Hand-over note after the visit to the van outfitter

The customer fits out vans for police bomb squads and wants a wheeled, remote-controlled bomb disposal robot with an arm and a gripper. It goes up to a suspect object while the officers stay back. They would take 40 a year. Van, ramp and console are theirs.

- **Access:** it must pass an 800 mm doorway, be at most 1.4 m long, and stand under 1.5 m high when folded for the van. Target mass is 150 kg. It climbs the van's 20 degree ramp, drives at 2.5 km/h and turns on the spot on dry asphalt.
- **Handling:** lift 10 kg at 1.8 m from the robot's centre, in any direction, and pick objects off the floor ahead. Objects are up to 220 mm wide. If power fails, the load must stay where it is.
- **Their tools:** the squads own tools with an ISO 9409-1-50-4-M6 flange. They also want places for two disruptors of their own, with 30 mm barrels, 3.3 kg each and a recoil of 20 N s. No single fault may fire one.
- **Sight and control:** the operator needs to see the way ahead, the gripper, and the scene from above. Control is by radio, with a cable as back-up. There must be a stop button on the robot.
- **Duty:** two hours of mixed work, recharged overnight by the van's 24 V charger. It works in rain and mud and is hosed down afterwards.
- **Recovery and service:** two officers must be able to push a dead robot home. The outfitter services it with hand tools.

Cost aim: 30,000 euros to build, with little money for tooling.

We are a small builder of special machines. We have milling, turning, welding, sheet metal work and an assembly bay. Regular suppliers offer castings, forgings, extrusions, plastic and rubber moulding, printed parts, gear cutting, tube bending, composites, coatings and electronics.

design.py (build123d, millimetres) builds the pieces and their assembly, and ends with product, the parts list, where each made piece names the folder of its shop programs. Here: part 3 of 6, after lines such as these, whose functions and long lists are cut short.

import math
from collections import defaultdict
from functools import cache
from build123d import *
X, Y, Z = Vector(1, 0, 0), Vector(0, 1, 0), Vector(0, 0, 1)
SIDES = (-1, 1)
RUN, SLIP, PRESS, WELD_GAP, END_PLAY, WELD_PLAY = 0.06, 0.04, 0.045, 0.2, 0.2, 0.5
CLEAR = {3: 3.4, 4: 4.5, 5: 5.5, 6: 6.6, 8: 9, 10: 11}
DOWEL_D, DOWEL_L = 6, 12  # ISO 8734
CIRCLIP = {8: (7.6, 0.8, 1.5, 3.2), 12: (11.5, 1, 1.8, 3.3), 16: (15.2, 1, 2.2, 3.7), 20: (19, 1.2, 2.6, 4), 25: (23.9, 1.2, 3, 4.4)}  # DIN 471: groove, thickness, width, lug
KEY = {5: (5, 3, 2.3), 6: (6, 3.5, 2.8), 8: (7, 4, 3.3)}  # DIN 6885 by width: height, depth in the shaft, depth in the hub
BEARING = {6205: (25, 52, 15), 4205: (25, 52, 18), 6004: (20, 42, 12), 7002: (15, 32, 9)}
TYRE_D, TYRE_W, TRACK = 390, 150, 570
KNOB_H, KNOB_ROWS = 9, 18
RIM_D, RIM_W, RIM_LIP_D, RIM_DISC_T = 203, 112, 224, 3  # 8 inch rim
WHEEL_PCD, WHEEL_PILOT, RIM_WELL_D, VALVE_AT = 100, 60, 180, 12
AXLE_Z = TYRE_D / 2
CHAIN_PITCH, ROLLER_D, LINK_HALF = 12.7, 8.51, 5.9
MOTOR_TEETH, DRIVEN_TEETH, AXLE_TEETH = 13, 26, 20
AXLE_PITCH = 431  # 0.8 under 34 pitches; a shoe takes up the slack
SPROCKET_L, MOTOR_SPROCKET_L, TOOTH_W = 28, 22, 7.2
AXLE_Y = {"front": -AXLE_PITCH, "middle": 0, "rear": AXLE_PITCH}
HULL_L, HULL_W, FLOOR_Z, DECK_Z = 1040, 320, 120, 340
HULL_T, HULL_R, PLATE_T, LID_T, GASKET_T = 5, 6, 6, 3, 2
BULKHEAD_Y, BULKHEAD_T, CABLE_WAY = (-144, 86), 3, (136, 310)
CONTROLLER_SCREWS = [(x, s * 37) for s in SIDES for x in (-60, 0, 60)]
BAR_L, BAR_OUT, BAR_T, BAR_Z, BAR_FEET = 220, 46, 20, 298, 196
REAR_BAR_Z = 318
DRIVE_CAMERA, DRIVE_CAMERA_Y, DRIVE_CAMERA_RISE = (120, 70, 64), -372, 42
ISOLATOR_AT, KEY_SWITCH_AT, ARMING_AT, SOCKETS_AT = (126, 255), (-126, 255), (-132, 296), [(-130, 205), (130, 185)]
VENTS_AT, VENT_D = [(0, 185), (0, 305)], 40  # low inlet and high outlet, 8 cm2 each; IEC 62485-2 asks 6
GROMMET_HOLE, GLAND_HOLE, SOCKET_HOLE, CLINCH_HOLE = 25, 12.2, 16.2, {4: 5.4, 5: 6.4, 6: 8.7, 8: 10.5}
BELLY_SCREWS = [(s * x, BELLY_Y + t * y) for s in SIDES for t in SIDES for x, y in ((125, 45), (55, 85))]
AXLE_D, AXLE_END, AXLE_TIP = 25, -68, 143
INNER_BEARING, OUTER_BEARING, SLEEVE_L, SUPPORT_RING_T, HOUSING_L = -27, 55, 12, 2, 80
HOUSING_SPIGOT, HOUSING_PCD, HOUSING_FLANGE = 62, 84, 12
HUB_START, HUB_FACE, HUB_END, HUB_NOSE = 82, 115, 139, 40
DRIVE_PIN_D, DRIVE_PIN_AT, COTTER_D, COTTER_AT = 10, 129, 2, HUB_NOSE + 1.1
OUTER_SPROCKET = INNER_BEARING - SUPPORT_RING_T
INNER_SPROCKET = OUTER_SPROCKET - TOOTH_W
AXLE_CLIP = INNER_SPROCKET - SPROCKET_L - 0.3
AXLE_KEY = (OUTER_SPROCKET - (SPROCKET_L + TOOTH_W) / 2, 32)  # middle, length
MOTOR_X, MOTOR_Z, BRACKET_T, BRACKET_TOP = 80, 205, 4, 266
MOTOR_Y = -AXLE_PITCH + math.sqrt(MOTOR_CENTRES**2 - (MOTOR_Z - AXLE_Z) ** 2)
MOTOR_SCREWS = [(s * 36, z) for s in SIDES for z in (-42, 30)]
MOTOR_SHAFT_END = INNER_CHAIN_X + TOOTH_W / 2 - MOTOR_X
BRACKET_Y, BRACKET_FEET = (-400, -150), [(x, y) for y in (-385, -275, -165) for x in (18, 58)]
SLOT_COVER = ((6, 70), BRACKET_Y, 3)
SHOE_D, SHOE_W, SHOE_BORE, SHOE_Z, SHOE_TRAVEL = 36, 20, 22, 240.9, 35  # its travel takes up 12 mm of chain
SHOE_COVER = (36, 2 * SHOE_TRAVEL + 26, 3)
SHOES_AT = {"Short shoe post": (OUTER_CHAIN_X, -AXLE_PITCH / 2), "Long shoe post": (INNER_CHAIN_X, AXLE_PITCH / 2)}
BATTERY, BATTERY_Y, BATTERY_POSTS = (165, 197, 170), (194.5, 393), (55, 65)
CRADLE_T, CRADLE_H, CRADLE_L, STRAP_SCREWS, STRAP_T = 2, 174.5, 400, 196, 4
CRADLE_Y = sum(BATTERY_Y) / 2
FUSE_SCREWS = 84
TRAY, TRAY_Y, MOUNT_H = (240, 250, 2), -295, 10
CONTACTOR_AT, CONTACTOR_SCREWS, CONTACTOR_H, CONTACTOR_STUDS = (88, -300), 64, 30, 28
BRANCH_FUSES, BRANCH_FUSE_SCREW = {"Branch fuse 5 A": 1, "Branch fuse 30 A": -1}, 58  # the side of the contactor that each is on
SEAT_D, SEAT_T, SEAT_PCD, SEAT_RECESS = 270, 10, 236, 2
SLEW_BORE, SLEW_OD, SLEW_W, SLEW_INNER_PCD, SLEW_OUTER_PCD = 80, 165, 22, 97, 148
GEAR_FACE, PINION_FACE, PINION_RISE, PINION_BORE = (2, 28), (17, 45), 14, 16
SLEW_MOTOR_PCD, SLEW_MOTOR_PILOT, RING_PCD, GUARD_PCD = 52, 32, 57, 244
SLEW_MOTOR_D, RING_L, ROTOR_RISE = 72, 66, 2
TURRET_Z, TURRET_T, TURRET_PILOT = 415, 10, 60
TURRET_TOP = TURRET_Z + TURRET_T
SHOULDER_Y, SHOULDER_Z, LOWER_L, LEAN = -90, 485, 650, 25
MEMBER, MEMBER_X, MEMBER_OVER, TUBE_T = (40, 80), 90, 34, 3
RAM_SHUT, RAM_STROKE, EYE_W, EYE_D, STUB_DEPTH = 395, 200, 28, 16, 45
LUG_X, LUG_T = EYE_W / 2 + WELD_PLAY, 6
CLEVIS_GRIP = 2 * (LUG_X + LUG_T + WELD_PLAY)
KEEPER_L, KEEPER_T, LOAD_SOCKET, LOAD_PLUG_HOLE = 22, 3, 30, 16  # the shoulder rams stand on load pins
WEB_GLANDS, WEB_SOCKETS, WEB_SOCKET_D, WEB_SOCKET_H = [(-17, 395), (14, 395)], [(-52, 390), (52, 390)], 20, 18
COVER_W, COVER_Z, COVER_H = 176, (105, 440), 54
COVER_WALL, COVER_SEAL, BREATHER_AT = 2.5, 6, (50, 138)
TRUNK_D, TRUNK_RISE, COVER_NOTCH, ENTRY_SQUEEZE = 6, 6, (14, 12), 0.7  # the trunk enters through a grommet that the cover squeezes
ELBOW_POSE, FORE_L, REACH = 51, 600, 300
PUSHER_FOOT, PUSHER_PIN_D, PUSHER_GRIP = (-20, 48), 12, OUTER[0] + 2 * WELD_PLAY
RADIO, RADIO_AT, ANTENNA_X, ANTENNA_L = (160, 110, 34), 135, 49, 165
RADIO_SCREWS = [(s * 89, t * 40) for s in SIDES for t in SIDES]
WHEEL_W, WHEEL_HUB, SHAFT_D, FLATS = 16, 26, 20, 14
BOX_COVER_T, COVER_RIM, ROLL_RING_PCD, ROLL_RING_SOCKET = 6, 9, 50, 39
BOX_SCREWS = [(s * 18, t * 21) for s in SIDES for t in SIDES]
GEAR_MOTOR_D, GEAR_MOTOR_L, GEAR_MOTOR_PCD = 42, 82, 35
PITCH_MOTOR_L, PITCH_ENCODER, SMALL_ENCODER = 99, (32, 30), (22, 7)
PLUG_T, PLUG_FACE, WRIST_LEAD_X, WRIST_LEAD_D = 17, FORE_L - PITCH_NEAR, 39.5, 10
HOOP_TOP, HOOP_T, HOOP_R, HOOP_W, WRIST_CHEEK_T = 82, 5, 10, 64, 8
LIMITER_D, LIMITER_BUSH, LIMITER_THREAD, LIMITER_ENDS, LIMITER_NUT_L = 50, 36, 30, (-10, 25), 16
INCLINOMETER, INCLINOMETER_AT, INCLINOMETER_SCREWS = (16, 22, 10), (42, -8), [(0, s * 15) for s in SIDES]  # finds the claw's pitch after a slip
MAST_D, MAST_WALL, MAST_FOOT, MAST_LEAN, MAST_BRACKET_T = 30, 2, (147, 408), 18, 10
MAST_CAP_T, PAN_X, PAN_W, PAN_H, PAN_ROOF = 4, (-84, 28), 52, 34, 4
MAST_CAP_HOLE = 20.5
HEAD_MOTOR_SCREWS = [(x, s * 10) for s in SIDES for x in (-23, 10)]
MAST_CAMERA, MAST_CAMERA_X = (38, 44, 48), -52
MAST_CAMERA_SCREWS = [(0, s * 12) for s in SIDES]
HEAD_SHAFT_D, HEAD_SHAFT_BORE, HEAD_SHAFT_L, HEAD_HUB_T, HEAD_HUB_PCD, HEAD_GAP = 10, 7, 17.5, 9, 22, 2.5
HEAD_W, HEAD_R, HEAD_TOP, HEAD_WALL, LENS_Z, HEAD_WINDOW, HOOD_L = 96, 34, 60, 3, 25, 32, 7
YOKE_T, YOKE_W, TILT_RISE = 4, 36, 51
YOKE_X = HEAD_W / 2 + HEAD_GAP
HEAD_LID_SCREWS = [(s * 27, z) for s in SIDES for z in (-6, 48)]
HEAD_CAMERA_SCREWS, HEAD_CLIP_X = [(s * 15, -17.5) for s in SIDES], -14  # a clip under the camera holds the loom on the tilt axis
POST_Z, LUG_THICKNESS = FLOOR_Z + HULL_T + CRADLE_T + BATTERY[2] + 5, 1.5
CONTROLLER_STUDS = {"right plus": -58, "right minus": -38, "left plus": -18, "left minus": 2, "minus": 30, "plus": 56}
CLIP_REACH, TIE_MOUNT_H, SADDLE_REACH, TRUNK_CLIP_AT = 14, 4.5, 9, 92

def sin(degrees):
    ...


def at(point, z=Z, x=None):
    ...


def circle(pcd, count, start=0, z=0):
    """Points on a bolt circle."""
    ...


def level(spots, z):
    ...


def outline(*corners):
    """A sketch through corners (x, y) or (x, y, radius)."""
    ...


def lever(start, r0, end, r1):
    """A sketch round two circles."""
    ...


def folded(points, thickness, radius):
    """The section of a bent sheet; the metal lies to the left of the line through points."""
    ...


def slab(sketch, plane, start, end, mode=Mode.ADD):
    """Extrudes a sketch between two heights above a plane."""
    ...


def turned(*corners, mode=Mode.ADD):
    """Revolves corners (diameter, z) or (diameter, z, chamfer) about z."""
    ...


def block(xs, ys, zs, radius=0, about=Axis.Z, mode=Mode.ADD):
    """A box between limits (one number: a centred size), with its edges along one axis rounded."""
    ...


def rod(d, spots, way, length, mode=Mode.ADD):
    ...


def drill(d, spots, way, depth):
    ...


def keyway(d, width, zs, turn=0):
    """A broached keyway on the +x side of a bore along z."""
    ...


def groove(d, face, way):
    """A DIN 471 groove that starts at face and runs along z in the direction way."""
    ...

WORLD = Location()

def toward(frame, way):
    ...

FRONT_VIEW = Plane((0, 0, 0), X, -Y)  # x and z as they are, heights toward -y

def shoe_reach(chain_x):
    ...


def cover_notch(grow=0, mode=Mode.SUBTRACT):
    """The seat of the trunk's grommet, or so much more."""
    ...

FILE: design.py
def make_yoke():
    half, axis = YOKE_X + YOKE_T, YOKE_T + TILT_RISE
    top = axis + YOKE_W / 2
    with BuildPart() as yoke:
        slab(folded([(-half, top), (-half, 0), (half, 0), (half, top)], YOKE_T, 4), FRONT_VIEW, -YOKE_W / 2, YOKE_W / 2)
        fillet(yoke.edges().filter_by(Axis.X).group_by(Axis.Z)[-1], 10)
        drill(HEAD_SHAFT_D + 0.5, [(0, 0, 0)], Z, YOKE_T)
        drill(CLEAR[3], circle(HEAD_HUB_PCD, 3), Z, YOKE_T)
        drill(3, [(-half, y, axis + z) for z, y, _ in circle(HEAD_HUB_PCD, 3, 60)], X, 2 * half)
        drill(14, [(-half, 0, axis)], X, YOKE_T)
        slab(lever((0, axis), 5.25, (0, top + 10), 5.25), Plane.YZ, YOKE_X, half, Mode.SUBTRACT)  # the tilt shaft drops in here
    return yoke.part


def head_section(inset):
    r = HEAD_R - inset
    with BuildSketch() as section:
        Circle(r)
        add(outline((-r, 0), (r, 0), (r, HEAD_TOP - inset, 10 - inset), (-r, HEAD_TOP - inset, 10 - inset)))
    return section.sketch


def make_head_shell():
    start, end = HEAD_WALL - HEAD_W / 2, HEAD_W / 2
    with BuildPart() as shell:
        slab(head_section(0), Plane.YZ, start, end)
        fillet(shell.faces().sort_by(Axis.X)[-1].edges(), 2.5)
        slab(head_section(HEAD_WALL), Plane.YZ, start, end - HEAD_WALL, Mode.SUBTRACT)
        rod(HEAD_WINDOW + 5, [(0, -HEAD_R, LENS_Z)], -Y, HOOD_L)
        drill(HEAD_WINDOW + 0.4, [(0, -HEAD_R, LENS_Z)], -Y, HOOD_L)
        drill(HEAD_WINDOW - 5, [(0, -HEAD_R, LENS_Z)], Y, HEAD_WALL)
        drill(3, [(0, 0, -HEAD_R)], Z, HEAD_WALL + 1)  # drain
        drill(CLEAR[3], [(x, -HEAD_R, LENS_Z + z) for x, z in HEAD_CAMERA_SCREWS], Y, HEAD_WALL)
        drill(HEAD_SHAFT_D + 0.6, [(end, 0, 0)], -X, HEAD_WALL)
        drill(CLEAR[3], [(end, y, -x) for x, y in HEAD_MOTOR_SCREWS], -X, HEAD_WALL)
        rod(9, [(start, y, z) for y, z in HEAD_LID_SCREWS], X, 12)
        drill(2.3, [(start, y, z) for y, z in HEAD_LID_SCREWS], X, 12)
    return shell.part


def make_head_lid():
    with BuildPart() as lid:
        slab(head_section(0), Plane.YZ, 0, HEAD_WALL)
        fillet(lid.faces().sort_by(Axis.X)[0].edges(), 2)
        rod(22, [(0, 0, 0)], X, 6)
        drill(14, [(0, 0, 0)], X, 6)
        drill(3.2, [(0, y, z) for y, z in HEAD_LID_SCREWS], X, HEAD_WALL)
        drill(6.4, [(0, y, z) for y, z in HEAD_LID_SCREWS], X, 1)
    return lid.part


# ---------------------------------------------------------------- Standard parts

SOCKET = {3: 2.5, 4: 3, 5: 4, 6: 5, 8: 6}
CAP_HEAD = {3: 5.5, 4: 7, 5: 8.5, 6: 10, 8: 13}
BUTTON_HEAD = {3: 5.7, 4: 7.6, 5: 9.5, 6: 10.5, 8: 14, 10: 17.5}


def hexagon(across, zs, mode=Mode.ADD):
    with BuildSketch() as sketch:
        RegularPolygon(across / 2, 6, major_radius=False)
    slab(sketch.sketch, Plane.XY, *zs, mode)


def make_cap_screw(m, length):
    with BuildPart() as screw:
        turned((0, -length), (m, -length, 0.1 * m), (m, 0), (CAP_HEAD[m], 0), (CAP_HEAD[m], m, 0.1 * m), (0, m))
        hexagon(SOCKET[m], (0.45 * m, m), Mode.SUBTRACT)
    return screw.part


def make_button_screw(m, length):
    r, high = BUTTON_HEAD[m] / 2, 0.55 * m
    with BuildPart() as screw:
        with BuildSketch(Plane.XZ):
            with BuildLine():
                Polyline((0.42 * r, high), (0, high), (0, -length), (0.4 * m, -length), (m / 2, 0.1 * m - length), (m / 2, 0), (r, 0), (r, 0.15 * high))
                ThreePointArc((r, 0.15 * high), (0.75 * r, 0.66 * high), (0.42 * r, high))
            make_face()
        revolve(axis=Axis.Z)
        hexagon(0.62 * m, (0.3 * high, high), Mode.SUBTRACT)
    return screw.part


def make_countersunk_screw(m, length):
    with BuildPart() as screw:
        turned((0, -length), (m, -length, 0.1 * m), (m, -0.62 * m), (2.24 * m, 0), (0, 0))
        hexagon(round(0.64 * m), (-0.44 * m, 0), Mode.SUBTRACT)
    return screw.part


def make_set_screw(m, length):
    with BuildPart() as screw:
        turned((0, -length), (m, -length, 0.45), (m, 0), (0, 0))
        hexagon(m / 2, (-0.39 * length, 0), Mode.SUBTRACT)
    return screw.part


def make_tapping_screw():
    with BuildPart() as screw:
        turned((0, -9.5), (0.6, -9.5), (2.9, -7.2), (2.9, 0), (5.5, 0), (5.5, 2.4, 1), (0, 2.4))
        block(3, 0.7, (1.1, 2.4), mode=Mode.SUBTRACT)
        block(0.7, 3, (1.1, 2.4), mode=Mode.SUBTRACT)
    return screw.part


def make_wheel_bolt():
    with BuildPart() as bolt:
        turned((0, -16), (10, -16, 0.6), (10, 0), (18.6, 0, 1), (18.6, 6.4, 1.2), (0, 6.4))
        hexagon(16, (-16, 6.4), Mode.INTERSECT)
    return bolt.part


def make_dowel():
    with BuildPart() as dowel:
        turned((0, -DOWEL_L / 2), (DOWEL_D + 0.012, -DOWEL_L / 2, 0.5), (DOWEL_D + 0.012, DOWEL_L / 2, 0.5), (0, DOWEL_L / 2))
    return dowel.part


def make_drive_pin():
    shank, tip = DRIVE_PIN_D - RUN, -HUB_NOSE - 7
    with BuildPart() as pin:
        turned((0, tip), (shank, tip, 1), (shank, 0), (14, 0), (14, 2), (9, 3), (9, 8), (16, 9), (16, 12, 1), (0, 12))
        drill(COTTER_D + 0.3, [(0, -DRIVE_PIN_D / 2, -COTTER_AT)], Y, DRIVE_PIN_D)
    return pin.part


def make_spring_cotter():
    """Its straight leg lies along y through the pin, and its waved leg springs over it."""
    with BuildPart() as cotter:
        with BuildLine() as wire:
            FilletPolyline((0, -9), (0, 23), (11, 23), (11, 13), (3, 7.5), (7.2, 0), (3.5, -7), (7, -12), radius=3)
        with BuildSketch(Plane(wire.line @ 0, z_dir=Y)):
            Circle(COTTER_D / 2)
        sweep(path=wire.line)
    return cotter.part


def make_washer(bore, outside, thickness):
    with BuildPart() as washer:
        turned((bore, 0), (outside, 0), (outside, thickness), (bore, thickness))
    return washer.part


def make_clinch_nut(m, shank, outside, high):
    with BuildPart() as nut:
        turned((m, -0.9), (shank, -0.9), (shank, 0), (outside, 0), (outside, high), (m, high))
    return nut.part


def make_blind_nut():
    with BuildPart() as nut:
        turned((5, -1.4), (CLINCH_HOLE[5], -1.4), (CLINCH_HOLE[5], 0), (8.75, 0), (8.75, 3.2), (7.2, 3.2), (7.2, 11.2, 0.5), (0, 11.2), (0, 8.5), (5, 8.5))
    return nut.part


def make_circlip(d):
    root, thickness, width, lug = CIRCLIP[d]
    with BuildPart() as ring:
        with BuildSketch():
            with Locations((0, 0.2 * width)):
                Circle(root / 2 + 0.8 * width)
            with Locations([(s * 0.85 * lug, -math.sqrt((root / 2 + 0.4 * lug) ** 2 - (0.85 * lug) ** 2)) for s in SIDES]):
                Circle(0.55 * lug)
                Circle(0.22 * lug, mode=Mode.SUBTRACT)
            Circle(root / 2, mode=Mode.SUBTRACT)
            Rectangle(0.8 * lug, d, align=(Align.CENTER, Align.MAX), mode=Mode.SUBTRACT)
        extrude(amount=thickness)
    return ring.part


def make_key(width, length):
    with BuildPart() as key:
        with BuildSketch():
            SlotOverall(length, width)
        extrude(amount=KEY[width][0])
    return key.part


def ball_track(d, width):
    """Where the balls dip into the inner ring."""
    return [(d, width / 2 - 1), (d - 2, width / 2 - 0.5), (d - 2, width / 2 + 0.5), (d, width / 2 + 1)]


def make_inner_ring(number):
    bore, outside, width = BEARING[number]
    land = bore + 0.32 * (outside - bore)
    with BuildPart() as ring:
        turned((bore, 0, 0.5), (land, 0), *ball_track(land, width), (land, width), (bore, width, 0.5))
    return ring.part


def make_outer_ring(number):
    """With the balls and both seals."""
    bore, outside, width = BEARING[number]
    inner, seal = bore + 0.32 * (outside - bore) + 0.1, bore + 0.72 * (outside - bore)
    with BuildPart() as ring:
        turned((inner, 0.3), (seal, 0.3), (seal, 0), (outside, 0, 0.5), (outside, width, 0.5), (seal, width), (seal, width - 0.3), (inner, width - 0.3), *ball_track(inner, width)[::-1])
    return ring.part


def make_shaft_seal(shaft, outside):
    """DIN 3760 AS, 7 wide, with lip and rim at their free sizes; its air side is on z = 0."""
    with BuildPart() as seal:
        turned((shaft, 0), (outside + 0.3, 0, 0.5), (outside + 0.3, -7, 0.6), (outside - 4, -7), (outside - 4, -2), (shaft + 4, -2), (shaft + 5, -6.5), (shaft + 3, -6.5), (shaft - 1.5, -5), (shaft + 2, -1.5), (shaft, -0.6))
    return seal.part


def make_grommet():
    with BuildPart() as grommet:
        turned((19, -5, 0.8), (27, -5, 1.2), (27, -3), (GROMMET_HOLE, -3), (GROMMET_HOLE, 0), (31, 0), (31, 2, 0.8), (19, 2, 0.8))
    return grommet.part


def make_entry_grommet():
    """At its free size."""
    with BuildPart() as grommet:
        cover_notch(ENTRY_SQUEEZE, Mode.ADD)
        drill(TRUNK_D, [(0, COVER_Z[0], TRUNK_RISE)], Y, COVER_WALL + COVER_SEAL)
    return grommet.part


def make_breather():
    with BuildPart() as breather:
        turned((5, -10), (12, -10, 0.7), (12, 0), (17, 0), (17, 7, 1.5), (0, 7), (0, 3), (5, 3))
    return breather.part


def make_cable_gland(bore):
    """M12 x 1.5, as tightened on its cable."""
    with BuildPart() as gland:
        turned((0, -8), (12, -8, 0.7), (12, 0), (14.4, 0), (14.4, 21, 3), (0, 21))
        hexagon(15, (1, 5))
        hexagon(15, (6, 13.5))
        drill(7.8, [(0, 0, -8)], Z, 13)
        drill(bore, [(0, 0, 0)], Z, 21)
    return gland.part


def make_vent():
    """Its cowl is open downward only, along +y, with a gauze behind."""
    with BuildPart() as vent:
        turned((34, -14), (VENT_D, -14, 0.7), (VENT_D, 0), (52, 0), (52, 26, 4), (0, 26), (0, 24), (34, 24))
        block(34, (0, 26), (0.5, 24), mode=Mode.SUBTRACT)
    return vent.part


def make_bung(bore):
    """Ribbed, for a hole of 7."""
    with BuildPart() as bung:
        turned((bore, -4), (HEAD_SHAFT_BORE + 0.9, -4, 0.7), (HEAD_SHAFT_BORE + 0.9, 0), (8.8, 0), (8.8, 1, 0.3), (bore, 1))
    return bung.part


def make_v_ring():
    """V-110 A, drawn into its hub of 112 and into the face that its lip bears on, z = 0."""
    with BuildPart() as ring:
        turned((109.5, -10.5), (124, -10.5), (126, -4.5), (116, -4), (126, 0), (125, 1.4), (112, -3.5), (109.5, -3.5))
    return ring.part


def make_mast_bush():
    with BuildPart() as bush:
        turned((21, -2, 0.8), (MAST_D, -2, 0.8), (MAST_D, 0), (MAST_D - 2 * MAST_WALL, 0), (MAST_D - 2 * MAST_WALL, 12, 0.8), (21, 12, 0.8))
    return bush.part


def make_cap_bush():
    with BuildPart() as bush:
        turned((18, -MAST_CAP_T - 1, 0.4), (MAST_CAP_HOLE, -MAST_CAP_T - 1, 0.4), (MAST_CAP_HOLE, 0), (24, 0), (24, 1, 0.4), (18, 1, 0.8))
    return bush.part


def make_insert():
    with BuildPart() as insert:
        turned((4, -5), (5, -5), (5, 0), (4, 0))
    return insert.part


def make_tube_end():
    with BuildPart() as plug:
        block(*MEMBER, (0, 3))
        chamfer(plug.edges().group_by(Axis.Z)[-1], 2)
        block(MEMBER[0] - 2 * TUBE_T, MEMBER[1] - 2 * TUBE_T, (-11, 0), 2)
        block(MEMBER[0] - 10, MEMBER[1] - 10, (-11, 0), mode=Mode.SUBTRACT)
    return plug.part


def make_rubber_mount():
    with BuildPart() as mount:
        turned((0, -6), (4, -6), (4, 0), (15, 0), (15, MOUNT_H), (4, MOUNT_H), (4, MOUNT_H - 5), (0, MOUNT_H - 5))
    return mount.part


def make_cable_clip(d):
    """A nylon P-clip: the cable runs along y above the origin, the screw stands at +x."""
    with BuildPart() as clip:
        rod(d + 3, [(0, -5, d / 2 + 1.5)], Y, 10)
        block((0, CLIP_REACH + 5), 10, (0, 3))
        drill(d, [(0, -5, d / 2 + 1.5)], Y, 10)
        drill(4.3, [(CLIP_REACH, 0, 0)], Z, 3)
    return clip.part


def make_tie_mount():
    """The cable runs along y over the bridge."""
    with BuildPart() as mount:
        block(19, 19, (0, 1.2), 2)
        block(6, 11, (0, TIE_MOUNT_H))
        block(6, 5.5, (1.2, TIE_MOUNT_H - 1.2), mode=Mode.SUBTRACT)
    return mount.part


def make_tie_saddle():
    """The cable runs along y over the bridge; the screw goes in from below."""
    with BuildPart() as saddle:
        block(8, (-5.5, SADDLE_REACH + 4), (0, TIE_MOUNT_H), 2)
        block(8, 5.5, (1.2, TIE_MOUNT_H - 1.2), mode=Mode.SUBTRACT)
        drill(3, [(0, SADDLE_REACH, 0)], Z, TIE_MOUNT_H)
    return saddle.part


# ---------------------------------------------------------------- Wheels and chains


def tyre_section(inset):
    """The section through the knobs' tops, or so much further in."""
    top, half, bead = TYRE_D / 2 - inset, TYRE_W / 2 - inset * 0.45, RIM_W / 2 - max(inset - KNOB_H, 0) * 1.5
    with BuildSketch() as section:
        with BuildLine():
            for s in SIDES:
                Line((RIM_D / 2, s * bead), (RIM_LIP_D / 2 + 1, s * bead))
                ThreePointArc((RIM_LIP_D / 2 + 1, s * bead), (top - 44, s * half), (top - 13, s * (half - 15)))
            ThreePointArc((top - 13, 15 - half), (top, 0), (top - 13, half - 15))
            Line((RIM_D / 2, -bead), (RIM_D / 2, bead))
        make_face()
    return (Plane.XZ * section.sketch).face()


def make_tyre():
    step = 360 / KNOB_ROWS
    knobs = []
    for turn, z0, z1, arc in ((0, -15, 15, 7), (0, 44, 80, 8.5), (0, -80, -44, 8.5), (step / 2, 14, 46, 7), (step / 2, -46, -14, 7)):
        band = Plane.XZ * outline((TYRE_D / 2 - 36, z0), (TYRE_D, z0), (TYRE_D, z1), (TYRE_D / 2 - 36, z1))
        knob = Solid.revolve((tyre_section(0) & band).face(), arc, Axis.Z)
        knobs += [knob.rotate(Axis.Z, turn - arc / 2 + k * step) for k in range(KNOB_ROWS)]
    with BuildPart() as tyre:
        revolve(tyre_section(KNOB_H), axis=Axis.Z)
        add(knobs)
        revolve(tyre_section(KNOB_H + 5), axis=Axis.Z, mode=Mode.SUBTRACT)
    return tyre.part


def make_air_tube():
    """Inflated, it lies against the tyre's crown"""
    low, high, half = RIM_D / 2, TYRE_D / 2 - KNOB_H - 6.5, RIM_W / 2 - 6
    ring = lambda wall: Plane.XZ * outline(*[(r, s * (half - wall), 34 - wall) for r, s in ((low + wall, -1), (high - wall, -1), (high - wall, 1), (low + wall, 1))])
    with BuildPart() as tube:
        revolve(ring(0), axis=Axis.Z)
        rod(8, [(-low - 1, 0, VALVE_AT)], X, 34)  # a TR87 valve, bent to point out of the wheel
        rod(7.5, [(28 - low, 0, VALVE_AT)], Z, 24)
        revolve(ring(1.5), axis=Axis.Z, mode=Mode.SUBTRACT)
    return tube.part


def make_rim():
    half, disc, wall = RIM_W / 2, HULL_W / 2 + HUB_FACE - TRACK / 2, 2
    r, lip, well = RIM_D / 2, RIM_LIP_D / 2, RIM_WELL_D / 2
    edge = lambda s: [(well - wall, s * 23, 5), (r - wall, s * 31, 3), (r - wall, s * (half + 4), 5), (lip, s * (half + 4), 2), (lip, s * half), (r, s * half), (r, s * 30, 5), (well, s * 22, 3)]
    with BuildPart() as rim:
        revolve(Plane.XZ * outline(*edge(-1), *edge(1)[::-1]), axis=Axis.Z)
        turned((WHEEL_PILOT, disc), (RIM_WELL_D - wall, disc), (RIM_WELL_D - wall, disc + RIM_DISC_T), (WHEEL_PILOT, disc + RIM_DISC_T))
        drill(CLEAR[10], circle(WHEEL_PCD, 4, 45, disc), Z, RIM_DISC_T)
        drill(9, [(-well - 1, 0, VALVE_AT)], X, 5)
    return rim.part


def pitch_radius(count):
    return CHAIN_PITCH / 2 / sin(180 / count)


def tooth_ring(count):
    """The section of a sprocket, with a tooth gap on +x."""
    r = pitch_radius(count)
    gap = lever((r, 0), 0.51 * ROLLER_D, (r + 6, 0), 0.51 * ROLLER_D + 2.4)
    with BuildSketch() as ring:
        Circle(r + 2.5)
        with PolarLocations(0, count):
            add(gap, mode=Mode.SUBTRACT)
    return ring.sketch


def make_sprocket(counts, bore, hub, length=SPROCKET_L):
    """It lies below z = 0, with its keyway along +x. Its teeth are at the far end; a second ring, if it has one, is at the near end."""
    with BuildPart() as sprocket:
        turned((0, 0), (hub, 0, 1), (hub, -length), (0, -length))
        for count, z in zip(counts, (-length, -TOOTH_W)):
            slab(tooth_ring(count), Plane.XY, z, z + TOOTH_W)
        drill(bore, [(0, 0, 0)], -Z, length)
        keyway(bore, 8 if bore > 22 else 6, (-length, 0))
    return sprocket.part


# What each chain goes round, anticlockwise: centre and teeth. A shoe has none, and lies outside the loop.
AXLE_CHAIN = [(Vector(0, 0), AXLE_TEETH), (Vector(AXLE_PITCH, 0), AXLE_TEETH), (Vector(AXLE_PITCH / 2, SHOE_Z - AXLE_Z), 0)]
MOTOR_CHAIN = [(Vector(0, 0), DRIVEN_TEETH), (Vector(MOTOR_Y + AXLE_PITCH, MOTOR_Z - AXLE_Z), MOTOR_TEETH)]


def chain_line(wheels, grow=0):
    """Runs and wraps in turn, from the first wheel on; grow: how far outside the pitch line."""
    circles = [(centre, grow + (pitch_radius(count) if count else -SHOE_D / 2 - LINK_HALF)) for centre, count in wheels]
    runs = []
    for (a, r0), (b, r1) in zip(circles, circles[1:] + circles[:1]):
        out = (b - a).normalized().rotate(Axis.Z, -math.degrees(math.acos((r0 - r1) / (b - a).length)))
        runs.append(Edge.make_line(a + out * r0, b + out * r1))
    return [edge for run, onward in zip(runs, runs[1:] + runs[:1]) for edge in (run, Edge.make_tangent_arc(run @ 1, run % 1, onward @ 0))]

def chain_pins(wheels, gap):
    """The pins on each run and wrap, when a tooth gap of the first wheel points along gap."""
    line, counts = chain_line(wheels), [n for _, count in wheels[1:] + wheels[:1] for n in (0, count)]
    start = line[0] @ 0
    first, pins = (math.atan2(gap.Y, gap.X) - math.atan2(start.Y, start.X)) * counts[-1] / math.tau % 1, []
    for edge, count in zip(line, counts):
        links = edge.length / (math.tau * pitch_radius(count) / count if count else CHAIN_PITCH)
        pins.append([edge @ ((first + k) / links) for k in range(math.ceil(links - first))])
        first = (first - links) % 1
    return pins


def next_gap(wheels, gap):
    """Where a tooth gap of the second wheel points."""
    return (chain_pins(wheels, gap)[1][0] - wheels[1][0]).normalized()


# The tooth gap at each shaft's key, with x to the rear and y up
GAPS = {"middle": -Y, "rear": next_gap(AXLE_CHAIN, -Y)}
GAPS["front"] = Vector(-GAPS["rear"].X, GAPS["rear"].Y)
GAPS["motor"] = next_gap(MOTOR_CHAIN, GAPS["front"])


def make_chain(wheels, gap):
    band = Face(Wire(chain_line(wheels, LINK_HALF)), [Wire(chain_line(wheels, -LINK_HALF))])
    with BuildPart() as chain:
        for z in (-7.25, 3.9):
            slab(band, Plane.XY, z, z + 3.35)
        rod(ROLLER_D, [pin - Z * 3.9 for pins in chain_pins(wheels, gap) for pin in pins], Z, 7.8)
    return chain.part


def make_drive_motor():
    """Worm gearbox, motor and brake. The shaft leaves on either side along x; the motor points to -y."""
    half = (MOTOR_X - 4) / 2
    with BuildPart() as motor:
        block(2 * half, 100, (-71.5, 46), 14, Axis.X)
        rod(2 * half - 2, [(0, -50, -34)], -Y, 140)
        rod(66, [(0, -190, -34)], -Y, 40)
        block(8, (-216, -208), (-5, 20))  # the brake's hand release
        drill(20.1, [(-half, 0, 0)], X, 2 * half)
        for s in SIDES:
            drill(8, [(s * half, y, z) for y, z in MOTOR_SCREWS], -s * X, 14)
    return motor.part


def make_drive_shaft():
    """With its key; z = 0 is the gearbox's face."""
    start = MOTOR_SHAFT_END - MOTOR_SPROCKET_L
    with BuildPart() as shaft:
        turned((0, -70), (20, -70), (20, 0.2), (26, 0.2), (26, start), (20, start), (20, MOTOR_SHAFT_END - 0.3, 0.5), (0, MOTOR_SHAFT_END - 0.3))
        block((0, 12.5), 6, (start + 1, MOTOR_SHAFT_END - 1))
        drill(8, [(0, 0, MOTOR_SHAFT_END)], -Z, 16)
    return shaft.part


# ---------------------------------------------------------------- Bought drives


def slew_track(gap):
    return [(124 + gap, SLEW_W), (124 + gap, 17), (136 + gap, 11), (124 + gap, 5), (124 + gap, 0)]


def make_slew_outer_ring():
    with BuildPart() as ring:
        turned((SLEW_OD, 0, 1), (SLEW_OD, SLEW_W, 1), *slew_track(0.2))
        drill(CLEAR[5], circle(SLEW_OUTER_PCD, 10), Z, SLEW_W)
        drill(9.5, circle(SLEW_OUTER_PCD, 10, 0, SLEW_W), -Z, 5.4)
    return ring.part


def make_slew_inner_ring():
    with BuildPart() as ring:
        turned((SLEW_BORE, 0, 1), (SLEW_BORE, SLEW_W, 1), *slew_track(0))
        drill(5, circle(SLEW_INNER_PCD, 10), Z, SLEW_W)
    return ring.part


def make_slew_motor():
    pilot = SLEW_MOTOR_PILOT - SLIP
    with BuildPart() as motor:
        turned((0, -205), (58, -205, 3), (58, -170), (63, -170), (63, -85), (SLEW_MOTOR_D, -85), (SLEW_MOTOR_D, 0, 1), (pilot, 0), (pilot, 4, 0.5), (20.1, 4), (20.1, -20), (0, -20))
        drill(6, circle(SLEW_MOTOR_PCD, 3, 30), -Z, 12)
    return motor.part


def make_slew_motor_shaft():
    end = PINION_RISE + 40
    with BuildPart() as shaft:
        turned((0, -19.9), (20, -19.9), (20, PINION_RISE), (PINION_BORE - 0.02, PINION_RISE), (PINION_BORE - 0.02, end, 0.5), (0, end))
        block((0, PINION_BORE / 2 + 2), 5, (PINION_RISE + 3, end - 3))
    return shaft.part


def make_gear_motor(length=GEAR_MOTOR_L, encoder=SMALL_ENCODER):
    with BuildPart() as motor:
        turned((0, -length), (GEAR_MOTOR_D, -length, 2), (GEAR_MOTOR_D, 10 - length), (39, 10 - length), (39, -38), (GEAR_MOTOR_D, -38), (GEAR_MOTOR_D, 0, 0.5), (24.96, 0), (24.96, 2, 0.3), (8.1, 2), (8.1, -12), (0, -12))
        rod(encoder[0], [(0, 0, -length)], -Z, encoder[1])
        drill(4, circle(GEAR_MOTOR_PCD, 4), -Z, 8)
    return motor.part


def make_limiter_hub():
    """With its first lining, whose face is on z = 0, and the bush that centres the cheek."""
    (back, tip), bush, step = LIMITER_ENDS, LIMITER_BUSH - SLIP, WRIST_CHEEK_T - 1
    with BuildPart() as hub:
        turned((SHAFT_D, back, 0.5), (LIMITER_D, back, 0.5), (LIMITER_D, 0), (bush, 0), (bush, step, 0.3), (LIMITER_THREAD, step), (LIMITER_THREAD, tip, 0.8), (SHAFT_D, tip))
        keyway(SHAFT_D, 6, LIMITER_ENDS)
    return hub.part


def make_limiter_nut():
    with BuildPart() as nut:
        turned((0, 0), (LIMITER_D, 0), (LIMITER_D, 6), (LIMITER_D - 2, 6), (LIMITER_D - 2, 8.5), (38, 10), (0, 10))
        hexagon(41, (10, LIMITER_NUT_L))
        drill(LIMITER_THREAD, [(0, 0, 0)], Z, LIMITER_NUT_L)
    return nut.part


def make_gear_motor_shaft():
    with BuildPart() as shaft:
        turned((0, -11.9), (7.98, -11.9), (7.98, 26, 0.4), (0, 26))
        block((3, 5), 8, (10, 26), mode=Mode.SUBTRACT)
    return shaft.part


def make_head_motor():
    with BuildPart() as motor:
        block((-30, 16), 32, (-22, 0), 3)
        rod(21, [(-30, 0, -11)], -X, 24)
        drill(HEAD_SHAFT_D + 0.1, [(0, 0, 0)], -Z, 22)
        drill(3, level(HEAD_MOTOR_SCREWS, 0), -Z, 6)
    return motor.part


def make_head_motor_shaft():
    with BuildPart() as shaft:
        turned((HEAD_SHAFT_BORE, -22, 0.4), (HEAD_SHAFT_D - 0.02, -22), (HEAD_SHAFT_D - 0.02, HEAD_SHAFT_L, 0.3), (HEAD_SHAFT_BORE, HEAD_SHAFT_L, 0.4))
        block((4.5, 6), 8, (5, 18), mode=Mode.SUBTRACT)
    return shaft.part


def make_ram_body():
    """The rear eye's pin lies along x at the origin, the rod points to +z and the motor lies at +y."""
    with BuildPart() as body:
        block(60, 50, (45, 292), 14)
        chamfer(body.edges().group_by(Axis.Z)[-1], 4)
        for z in (105, 276):  # the seams of gear case and end cap
            block(62, 52, (z, z + 1), mode=Mode.SUBTRACT)
            block(58, 48, (z, z + 1), 13)
        block(56, (-10, 77), (45, 105), 26)
        rod(7, [(s * 20, t * 13, 292) for s in SIDES for t in SIDES], Z, 4)  # the end cap's screws
        rod(7, [(-38, 0, 283)], X, 76)  # grease nipples
        turned((0, 292), (32, 292), (32, RAM_SHUT - 25, 1.5), (0, RAM_SHUT - 25))
        drill(25.2, [(0, 0, 110)], Z, RAM_SHUT)
    return body.part


def make_ram_foot():
    with BuildPart() as foot:
        slab(lever((0, 0), 16, (0, 30), 14), Plane.YZ, -EYE_W / 2, EYE_W / 2)
        rod(44, [(0, 0, 45)], -Z, 14)
        drill(EYE_D, [(-EYE_W / 2, 0, 0)], X, EYE_W)
    return foot.part


def make_ram_motor():
    with BuildPart() as motor:
        rod(48, [(0, 51, 105)], Z, 115)
        fillet(motor.edges().group_by(Axis.Z)[-1], 4)
    return motor.part


def make_ram_rod():
    """The origin is in its eye."""
    with BuildPart() as ram:
        rod(25, [(0, 0, 0)], -Z, RAM_SHUT - 111)
        rod(32, [(-EYE_W / 2, 0, 0)], X, EYE_W)
        drill(EYE_D, [(-EYE_W / 2, 0, 0)], X, EYE_W)
    return ram.part


def make_load_pin():
    """It reads the share of the load that lies along its keeper, +x. Its M8 socket is in its tip."""
    head, tip = LUG_X + LUG_T, -CLEVIS_GRIP / 2 - 3
    with BuildPart() as pin:
        turned((0, -LOAD_SOCKET), (8, -LOAD_SOCKET), (8, tip), (EYE_D - RUN, tip, 0.5), (EYE_D - RUN, head), (0, head))
        groove(EYE_D, -CLEVIS_GRIP / 2, -1)
        slab(lever((0, 0), 11, (KEEPER_L, 0), 4.5), Plane.XY, head, head + KEEPER_T)
        drill(CLEAR[4], [(KEEPER_L, 0, head)], Z, KEEPER_T)
    return pin.part


def make_pusher_body():
    with BuildPart() as body:
        slab(lever((0, 0), 11, (0, 16), 11), Plane.YZ, -EYE_W / 2, EYE_W / 2)
        slab(lever((0, 0), 15.5, (0, 31), 15.5), Plane.XY, 16, 52)
        rod(28, [(0, 0, 52)], Z, 340)
        rod(30, [(0, 31, 52)], Z, 95)
        drill(18.2, [(0, 0, 55)], Z, 340)
        drill(PUSHER_PIN_D, [(-EYE_W / 2, 0, 0)], X, EYE_W)
    return body.part


PUSHER_SHUT = PLUG_FACE - PLUG_T - PUSHER_FOOT[1]


def make_pusher_rod():
    with BuildPart() as ram:
        turned((0, 55), (18, 55), (18, PUSHER_SHUT, 0.5), (6, PUSHER_SHUT), (6, PUSHER_SHUT - 14), (0, PUSHER_SHUT - 14))
    return ram.part


def make_slew_ring_stator():
    with BuildPart() as stator:
        turned((0, -RING_L), (45, -RING_L, 2), (45, 0), (68, 0), (68, 3), (45, 3), (45, 16, 1), (25.9, 16), (25.9, -20), (0, -20))
        drill(CLEAR[4], circle(RING_PCD, 3), Z, 3)
    return stator.part


RING_Z = DECK_Z + SEAT_T - SEAT_RECESS - 2


def make_slew_ring_rotor():
    """Its leads leave its top face, so that the slew gear goes on over them."""
    collar = TURRET_Z - 8 - GASKET_T - RING_Z
    with BuildPart() as rotor:
        turned((0, -19.9), (25.8, -19.9), (25.8, 16.1), (40, 16.1), (40, collar), (25.7, collar), (25.7, TURRET_TOP + ROTOR_RISE - RING_Z, 2), (0, TURRET_TOP + ROTOR_RISE - RING_Z))
        block((0, 14.8), 4.7, (TURRET_Z - 8 - RING_Z, TURRET_Z + 4 - RING_Z))
    return rotor.part


def make_roll_ring_stator():
    with BuildPart() as stator:
        turned((8.1, -4), (34.9, -4, 0.5), (34.9, 0), (58, 0), (58, 3), (24, 3), (24, 9, 1), (0, 9), (0, 5), (8.1, 5))
        block((8, ROLL_RING_SOCKET), 11, (0, 11), 2, Axis.X)  # its socket
        drill(CLEAR[3], circle(ROLL_RING_PCD, 2, 45), Z, 3)
    return stator.part


def make_roll_ring_rotor():
    with BuildPart() as rotor:
        turned((0, -17), (8.1, -17, 0.5), (8.1, -5), (8, -5), (8, 4.9), (0, 4.9))
    return rotor.part


# ---------------------------------------------------------------- Bought electrics


def make_battery():
    posts = [(s * BATTERY_POSTS[0], BATTERY_POSTS[1], BATTERY[2]) for s in SIDES]
    with BuildPart() as battery:
        block(BATTERY[0], BATTERY[1], (0, BATTERY[2]), 4, None)
        block(100, 68, (BATTERY[2] - 28, BATTERY[2]), 10, mode=Mode.SUBTRACT)
        block(100, 18, (BATTERY[2] - 8, BATTERY[2]), 3, Axis.X)  # the handle, moulded into its lid
        rod(16, posts, Z, 5)
        rod(6, posts, Z, 15)
    return battery.part


def make_fuse_holder():
    with BuildPart() as holder:
        block(FUSE_SCREWS + 14, 26, (0, 4), 4)
        block(70, 26, (0, 12), 4)
        block(26, 18, (0, 20), 2)
        rod(6, [(s * 25, 0, 12) for s in SIDES], Z, 10)
        drill(CLEAR[4], [(s * FUSE_SCREWS / 2, 0, 0) for s in SIDES], Z, 4)
    return holder.part


def make_branch_fuse():
    """Its copper tongue goes on the stud above the origin, so that no thin wire lies ahead of the fuse."""
    with BuildPart() as holder:
        block((-7, 36), 14, (CONTACTOR_H, CONTACTOR_H + LUG_THICKNESS), 4)
        block((32, 52), 16, (0, CONTACTOR_H + 4), 3)
        block((40, BRANCH_FUSE_SCREW + 6), 12, (0, 4), 3)
        drill(6.4, [(0, 0, CONTACTOR_H)], Z, LUG_THICKNESS)
        drill(CLEAR[4], [(BRANCH_FUSE_SCREW, 0, 0)], Z, 4)
    return holder.part


def make_contactor():
    with BuildPart() as contactor:
        block(24, CONTACTOR_SCREWS + 14, (0, 4), 6)
        block(44, 50, (0, CONTACTOR_H), 8)
        rod(6, [(0, s * CONTACTOR_STUDS / 2, CONTACTOR_H) for s in SIDES], Z, 10)
        drill(CLEAR[4], [(0, s * CONTACTOR_SCREWS / 2, 0) for s in SIDES], Z, 4)
    return contactor.part


def make_drive_controller():
    """Its base lies on the end panel at y = 0."""
    with BuildPart() as controller:
        block(140, (0, 30), 90, 5, Axis.Y)
        rod(6, [(x, 30, 10) for x in CONTROLLER_STUDS.values()], Y, 10)
        drill(5, [(x, 0, z) for x, z in CONTROLLER_SCREWS], Y, 8)
    return controller.part


def make_panel_nut(thread, outside, high):
    with BuildPart() as nut:
        hexagon(outside, (0, high))
        drill(thread, [(0, 0, 0)], Z, high)
    return nut.part


def make_stop_button():
    with BuildPart() as button:
        revolve(Plane.XZ * outline((0, -40), (11, -40), (11, 0), (14.75, 0), (14.75, 11), (9, 11), (9, 20), (20, 22), (20, 39, 9), (0, 39)), axis=Axis.Z)
    return button.part


def make_isolator():
    with BuildPart() as isolator:
        rod(44, [(0, 0, -PLATE_T)], -Z, 26)
        rod(22, [(0, 0, -PLATE_T)], Z, PLATE_T + 10)
        block(20, 7, (10, 30), 2, Axis.Y)
        rod(6, [(s * 11, 0, -PLATE_T - 26) for s in SIDES], -Z, 10)
    return isolator.part


def make_key_switch():
    with BuildPart() as switch:
        turned((0, -36), (22, -36), (22, 0), (29.5, 0), (29.5, 12, 2), (0, 12))
        block(2, 9, (4, 12), mode=Mode.SUBTRACT)
    return switch.part


def make_socket():
    with BuildPart() as socket:
        turned((0, -17), (16, -17), (16, 0), (20, 0), (20, 4, 0.4), (12, 4), (12, -5), (8.4, -5), (8.4, 3.5), (0, 3.5))
    return socket.part


def make_arm_socket():
    with BuildPart() as socket:
        turned((0, -10), (WEB_SOCKET_D, -10), (WEB_SOCKET_D, 0), (27, 0), (27, 4, 0.5), (23, 4), (23, WEB_SOCKET_H, 0.5), (19, WEB_SOCKET_H), (19, 6), (16, 6), (16, WEB_SOCKET_H - 1), (0, WEB_SOCKET_H - 1))
    return socket.part


def make_inclinometer():
    wide, long, high = INCLINOMETER
    with BuildPart() as sensor:
        block(wide, long + 16, (0, 3), 4)
        block(wide, long, (0, high), 2)
        drill(CLEAR[3], level(INCLINOMETER_SCREWS, 0), Z, 3)
    return sensor.part


def make_lens(d):
    with BuildPart() as lens:
        turned((0, -2), (d, -2), (d, 0, 0.5), (0, 0))
    return lens.part


def camera_case(size, lenses, radius=5):
    """A case about the origin that looks along -y, with seats for lenses (diameter, x, z)."""
    block(*size, radius, Axis.Y)
    for d, x, z in lenses:
        drill(d + 0.1, [(x, -size[1] / 2, z)], Y, 2)


DRIVE_LENSES = [(26, 0, 0), (20, -38, 0), (20, 38, 0)]
LAMP_BAR, LAMP_LENSES = (144, 36, 33), [(20, x, 0) for x in (-56, -34, 34, 56)]
CLAW_CAMERA, HEAD_CAMERA = (74, 36, 40), (38, 50, 43)
SMALL_LENS, ZOOM_LENS = [(14, 0, 0)], [(26, 0, 0)]
HEAD_CAMERA_Y = HEAD_WALL - HEAD_R + HEAD_CAMERA[1] / 2
HEAD_CLIP_SCREW = (HEAD_CLIP_X, CLIP_REACH - HEAD_CAMERA_Y, -HEAD_CAMERA[2] / 2)


def make_drive_camera():
    with BuildPart() as camera:
        camera_case(DRIVE_CAMERA, DRIVE_LENSES, 12)
        for s in SIDES:
            drill(5, [(s * DRIVE_CAMERA[0] / 2, 0, 0)], -s * X, 8)
    return camera.part


def stacked_case(size, lenses):
    with BuildPart() as case:
        camera_case(size, lenses)
        drill(CLEAR[5], [(x, 0, size[2] / 2) for _, x in BOX_SCREWS[:2]], -Z, size[2])
    return case.part


def make_lamp_bar():
    return stacked_case(LAMP_BAR, LAMP_LENSES)


def make_claw_camera():
    return stacked_case(CLAW_CAMERA, SMALL_LENS)


def make_mast_camera():
    with BuildPart() as camera:
        camera_case(MAST_CAMERA, SMALL_LENS)
        drill(3, level(MAST_CAMERA_SCREWS, MAST_CAMERA[2] / 2), -Z, 6)
    return camera.part


def make_head_camera():
    with BuildPart() as camera:
        camera_case(HEAD_CAMERA, ZOOM_LENS, 2)
        drill(3, [(x, -HEAD_CAMERA[1] / 2, z) for x, z in HEAD_CAMERA_SCREWS], Y, 6)
        drill(4, [HEAD_CLIP_SCREW], Z, 7)
        block(40, 60, (18, 30), mode=Mode.SUBTRACT)
    return camera.part


def make_radio():
    with BuildPart() as radio:
        block(RADIO[0], RADIO[1], (0, RADIO[2]), 8)
        chamfer(radio.edges().group_by(Axis.Z)[-1], 2)
        block(RADIO[0] + 36, RADIO[1] - 8, (0, 4), 6)
        for x in range(-60, 40, 12):  # cooling ribs
            block((x, x + 6), RADIO[1] - 24, (RADIO[2] - 3, RADIO[2]), mode=Mode.SUBTRACT)
        drill(CLEAR[5], level(RADIO_SCREWS, 0), Z, 4)
        drill(8, [(ANTENNA_X, 30, RADIO[2])], -Z, 8)
    return radio.part


def make_socket_cap():
    with BuildPart() as cap:
        turned((0, 0), (20, 0), (20, 12, 1.5), (0, 12))
    return cap.part


def make_antenna():
    upright = Z.rotate(Axis.X, LEAN + ELBOW_POSE - 90)
    with BuildPart() as antenna:
        turned((0, -7), (8, -7), (8, 0), (16, 0), (16, 20, 1), (0, 20))
        rod(11, [(0, 0, 16)], upright, ANTENNA_L)
        fillet(antenna.edges().sort_by(Axis.Z)[-1], 4)
    return antenna.part


# ---------------------------------------------------------------- Assembly
#
# Screws are A2-70. In metal they go in with medium thread locker, which also seals the holes of the hull; it isn't listed as a join
# Axle housings, slot and shoe covers, belly plate, slew seat and guard, stop pedestal, tube plug, worm caps, pan housing and head lid are bedded in a non-setting sealant that isn't drawn
# The worm stages are packed with polyglycol gear grease NLGI 1; slew gears, hubs, bushes and the gaps round the head's shafts get waterproof lithium grease.
# The middle tyres run at 1.4 bar and the others at 0.7, so that the middle axle carries half the weight and the end tyres scrub lightly.
# Each weldment is reamed and coated after its last weld, before anything else goes on

PLACES, BODIES, JOINS, SCREWS = defaultdict(list), defaultdict(list), [], {}
STANDARD = {"Cap screw": "ISO4762", "Button screw": "ISO7380", "Countersunk screw": "ISO10642", "Set screw": "ISO4026", "Wheel bolt": "ISO4017"}
HAND = {-1: "right", 1: "left"}  # as the robot drives


class Build:
    """A sub-assembly. It notes where each copy goes, the body that it moves with, its joins, and its moves from its place outward."""

    def __init__(self, name, frame, body, steps=None):
        self.name, self.frame, self.body, self.steps = name, frame, body, [] if steps is None else steps

    def within(self, place=WORLD, body=None):
        return Build(self.name, self.frame * place, body or self.body, self.steps)

    def aside(self, name, place=WORLD, body=None):
        return Build(name, self.frame * place, body or self.body)

    def copy(self, piece, place=WORLD, body=None, **joins):
        PLACES[piece].append(self.frame * place)
        name = f"{piece}-{len(PLACES[piece])}"
        BODIES[body or self.body].append(name)
        for kind, others in joins.items():
            JOINS.extend([name, other, kind] for other in ([others] if isinstance(others, str) else others))
        return name

    def step(self, names, *moves, **words):
        path = [toward(self.frame, move) for move in moves]
        if len(path) == 1:
            words.update({"from": xyz(path[0].normalized()), "travel": round(path[0].length)})
        elif path:
            words["path"] = [xyz(move) for move in path]
        self.steps.append({"put": names, **words})
        return names

    def put(self, piece, place=WORLD, *moves, body=None, **joins):
        """Without moves, a piece comes in along its own z."""
        moves = moves or [toward(place, Z) * 40] * bool(self.steps)
        return self.step([self.copy(piece, place, body, **joins)], *moves)[0]

    def several(self, piece, spots, way, *moves, **joins):
        return self.step([self.copy(piece, at(point, way), **joins) for point in spots], *(moves or [way * 20]))

    def screws(self, piece, spots, way, *moves):
        kind, size = piece.rsplit(" ", 1)
        SCREWS[piece] = {"bought": f"{STANDARD[kind]} {size}", "finish": "stainless steel"}
        return self.several(piece, spots, way, way * (int(size.split("x")[1]) + 2), *moves)

    def fit(self, other, *moves, **words):
        self.steps.append({"group": other.name, "steps": other.steps})
        self.step(["@" + other.name], *moves, **words)

    def names(self, steps=None):
        """All copies that it holds."""
        return [name for step in steps or self.steps for name in step.get("put") or self.names(step["steps"]) if name[0] != "@"]

    def bearing(self, number, place, move, shaft, turning, housing, standing):
        rings = [self.copy(f"Bearing {number} inner ring", place, turning, press=shaft), self.copy(f"Bearing {number} outer ring", place, standing, press=housing)]
        return self.step(rings, move)

    def pin(self, piece, d, point, grip, *moves):
        """A pin along x with a circlip at each end."""
        pin = self.put(piece, at(point, X), X * (grip + 4), *moves)
        for s in SIDES:
            self.put(f"Circlip {d}", at(Vector(point) + s * X * grip / 2, s * X), s * X * 8, snap=pin)


def xyz(vector):
    return [round(value, 5) for value in vector]


def next_copy(piece):
    return f"{piece}-{len(PLACES[piece]) + 1}"


def copies(piece, shape):
    return [place * shape for place in PLACES[piece]]


def cross_place(y):
    return at((0, y, AXLE_Z), -Y, X)


def weld_hull(hull):
    tub = hull.put("Tub", Pos(0, 0, FLOOR_Z))
    for s in SIDES:
        hull.several("Clinch nut M8", [(s * WALL_X, AXLE_Y[where] + u, AXLE_Z + v) for where in ("middle", "rear") for u, v, _ in circle(HOUSING_PCD, 4, 45)], -s * X, press=tub)
        doubler = hull.aside(f"{HAND[s]} doubler", at((s * WALL_X, AXLE_Y["front"], AXLE_Z), -s * X, Y))
        doubler.several("Clinch nut M8", circle(HOUSING_PCD, 4, 45, PLATE_T), Z, press=doubler.put("Axle doubler", weld=tub))
        hull.fit(doubler, -s * X * 40)
    hull.several("Clinch nut M5", level(BELLY_SCREWS, FLOOR_Z + HULL_T), Z, press=tub)
    walls = [hull.put("Nose plate", cross_place(PLATE_T - HULL_L / 2), -Y * 40, weld=tub), hull.put("Tail plate", cross_place(HULL_L / 2), Y * 40, weld=tub)]
    walls += [hull.put(piece, cross_place(y), Z * 230, weld=tub) for piece, y in zip(("Bulkhead", "Battery bulkhead"), BULKHEAD_Y)]
    for s in SIDES:
        side = hull.aside(f"{HAND[s]} cradle side", at((0, CRADLE_Y, FLOOR_Z + HULL_T), Z, s * X))
        sheet = side.put("Cradle side", weld=tub)
        side.several("Clinch nut M5", [(STRAP_SCREWS / 2, y - CRADLE_Y, CRADLE_H - CRADLE_T) for y in BATTERY_Y], -Z, press=sheet)
        hull.fit(side, Z * 230)
    hull.put("Deck", Pos(0, 0, DECK_Z - PLATE_T), weld=[tub, *walls])
    for y, wall in zip(BULKHEAD_Y, walls[2:]):
        for s in SIDES:
            hull.put("Grommet", at((s * CABLE_WAY[0], y, CABLE_WAY[1]), Y), Y * math.copysign(20, y), snap=wall)


def fit_hull_ends(hull):
    tail = lambda x, z: hull.within(at((x, HULL_L / 2, z), Y, X))
    behind = at((0, 0, -PLATE_T), -Z)
    inward = lambda x, z: (-Z * 80, Y * (z - AXLE_Z), -X * x, -Y * 260)  # by the cradle's window
    tail(*ISOLATOR_AT).put("Isolator", WORLD, *inward(*ISOLATOR_AT))
    tail(*ISOLATOR_AT).put("Panel nut M22")
    for switch, place in (("Key switch", KEY_SWITCH_AT), ("Arming switch", ARMING_AT)):
        tail(*place).put(switch)
        tail(*place).put("Panel nut M22", behind, *inward(*place))
    for socket, place in zip(("Tether socket", "Charging socket"), SOCKETS_AT):
        tail(*place).put(socket)
        tail(*place).put("Panel nut M16", behind, *inward(*place))
    for place in VENTS_AT:
        tail(*place).put("Vent")
        tail(*place).put("Panel nut M40", behind, -Z * 50, -Y * 200)
    for s, z in ((-1, BAR_Z), (1, REAR_BAR_Z)):
        hull.put("Grab bar", at((0, s * HULL_L / 2, z), Z, s * X), s * Y * 40)
        hull.screws("Cap screw M8x20", [(t * BAR_FEET / 2, s * (HULL_L / 2 - PLATE_T), z) for t in SIDES], -s * Y, -s * Y * 40, Z * 80)


KEY_WAYS = {name: Vector(0, gap.X, gap.Y) for name, gap in GAPS.items()}
SPROCKETS, CHAINS, TYRES, GLANDS = {}, {}, {}, []


def fit_axle(hull, s, where):
    wheel, out = f"{HAND[s]} {where} wheel", s * X
    root = (s * HULL_W / 2, AXLE_Y[where], AXLE_Z)
    unit = hull.aside(f"{HAND[s]} {where} axle")
    housing = unit.put("Bearing housing", at(root, out, Y))
    spindle = unit.within(at(root, out, KEY_WAYS[where]), wheel)
    axle = next_copy("Axle")
    spindle.bearing(6205, Pos(0, 0, OUTER_BEARING), Z * 40, axle, wheel, housing, "hull")
    spindle.put("Axle", WORLD, -Z * 180)
    spindle.bearing(4205, Pos(0, 0, INNER_BEARING), -Z * 100, axle, wheel, housing, "hull")
    spindle.put("Support ring", Pos(0, 0, OUTER_SPROCKET), -Z * 90)
    spindle.put("Axle sleeve", Pos(0, 0, HUB_START - SLEEVE_L), Z * 90, glue=axle)  # retaining compound seals its bore
    spindle.put("Axle seal", Pos(0, 0, HOUSING_L - 1), Z * 90, body="hull", press=housing)
    spindle.put("Key 8x32", at((AXLE_D / 2 - KEY[8][1], 0, AXLE_KEY[0]), X, Z))
    hull.fit(unit, out * 80)
    hull.within(at(root, out, Y)).screws("Cap screw M8x30" if where == "front" else "Cap screw M8x25", circle(HOUSING_PCD, 4, 45, HOUSING_FLANGE), Z)
    shaft = hull.within(at(root, out, KEY_WAYS[where]), wheel)
    shaft.put("Hub", Pos(0, 0, HUB_START), Z * 70)
    shaft.put("Circlip 25", Pos(0, 0, HUB_END + END_PLAY), snap=axle)
    way_in = (-Z * 100, toward(shaft.frame.inverse(), Z) * (-150 if where == "middle" else 260))
    if where == "rear":
        shaft.put("Axle spacer", Pos(0, 0, INNER_SPROCKET), *way_in)
    piece, hub_end = {"front": ("Driven sprocket", OUTER_SPROCKET), "middle": ("Middle sprocket", OUTER_SPROCKET), "rear": ("Axle sprocket", INNER_SPROCKET)}[where]
    SPROCKETS[s, where] = shaft.put(piece, Pos(0, 0, hub_end), *way_in)
    shaft.put("Circlip 25", at((0, 0, AXLE_CLIP), -Z), -Z * 80, way_in[1], snap=axle)


def fit_drive(hull, s):
    out, turning = s * X, f"{HAND[s]} motor shaft"
    unit = hull.aside(f"{HAND[s]} drive")
    bracket = unit.put(f"{HAND[s].title()} motor bracket", Pos(s * MOTOR_X, MOTOR_Y, MOTOR_Z))
    unit.several("Clinch nut M6", [(s * x, y, FLOOR_Z + HULL_T + BRACKET_T) for x, y in BRACKET_FEET], Z, press=bracket)
    shaft = unit.within(at((s * MOTOR_X, MOTOR_Y, MOTOR_Z), out, KEY_WAYS["motor"]), turning)
    unit.step([unit.copy("Drive motor", Pos(s * (MOTOR_X + 4) / 2, MOTOR_Y, MOTOR_Z)), shaft.copy("Drive motor shaft")], -out * 130)
    unit.screws("Button screw M8x16", [(s * (MOTOR_X + BRACKET_T), MOTOR_Y + y, MOTOR_Z + z) for y, z in MOTOR_SCREWS], out)
    SPROCKETS[s, "motor"] = shaft.put("Motor sprocket", at((0, 0, MOTOR_SHAFT_END - MOTOR_SPROCKET_L), -Z, X), Z * 40)  # hub inward, clear of the front chain
    shaft.put("End washer", Pos(0, 0, MOTOR_SHAFT_END))
    shaft.screws("Button screw M8x16", [(0, 0, MOTOR_SHAFT_END + 2)], Z)
    hull.fit(unit, -out * 3, -Y * 20, Z * 230)
    hull.put("Slot cover", at((0, 0, FLOOR_Z - SLOT_COVER[2] / 2), s * Z, s * X), -Z * 20)
    hull.screws("Button screw M6x16", [(s * x, y, FLOOR_Z - SLOT_COVER[2]) for x, y in BRACKET_FEET], -Z)


def fit_shoe(hull, s, piece):
    (chain_x, y), out = SHOES_AT[piece], s * X
    unit = hull.aside(f"{HAND[s]} {piece.lower()}", at((s * WALL_X, y, SHOE_Z), -out))
    unit.put("Chain shoe", Pos(0, 0, shoe_reach(chain_x)), Z * 30, press=unit.put(piece))
    to_window = (Z * 15, Y * (AXLE_PITCH - y), Z * (AXLE_Z - SHOE_Z - 15)) if y > 0 else ()
    hull.fit(unit, *to_window, -out * 120, Z * 200)
    side = hull.within(at((s * HULL_W / 2, y, SHOE_Z), out, Y))
    side.put("Shoe cover")
    side.screws("Button screw M10x25", [(0, 0, SHOE_COVER[2])], Z)
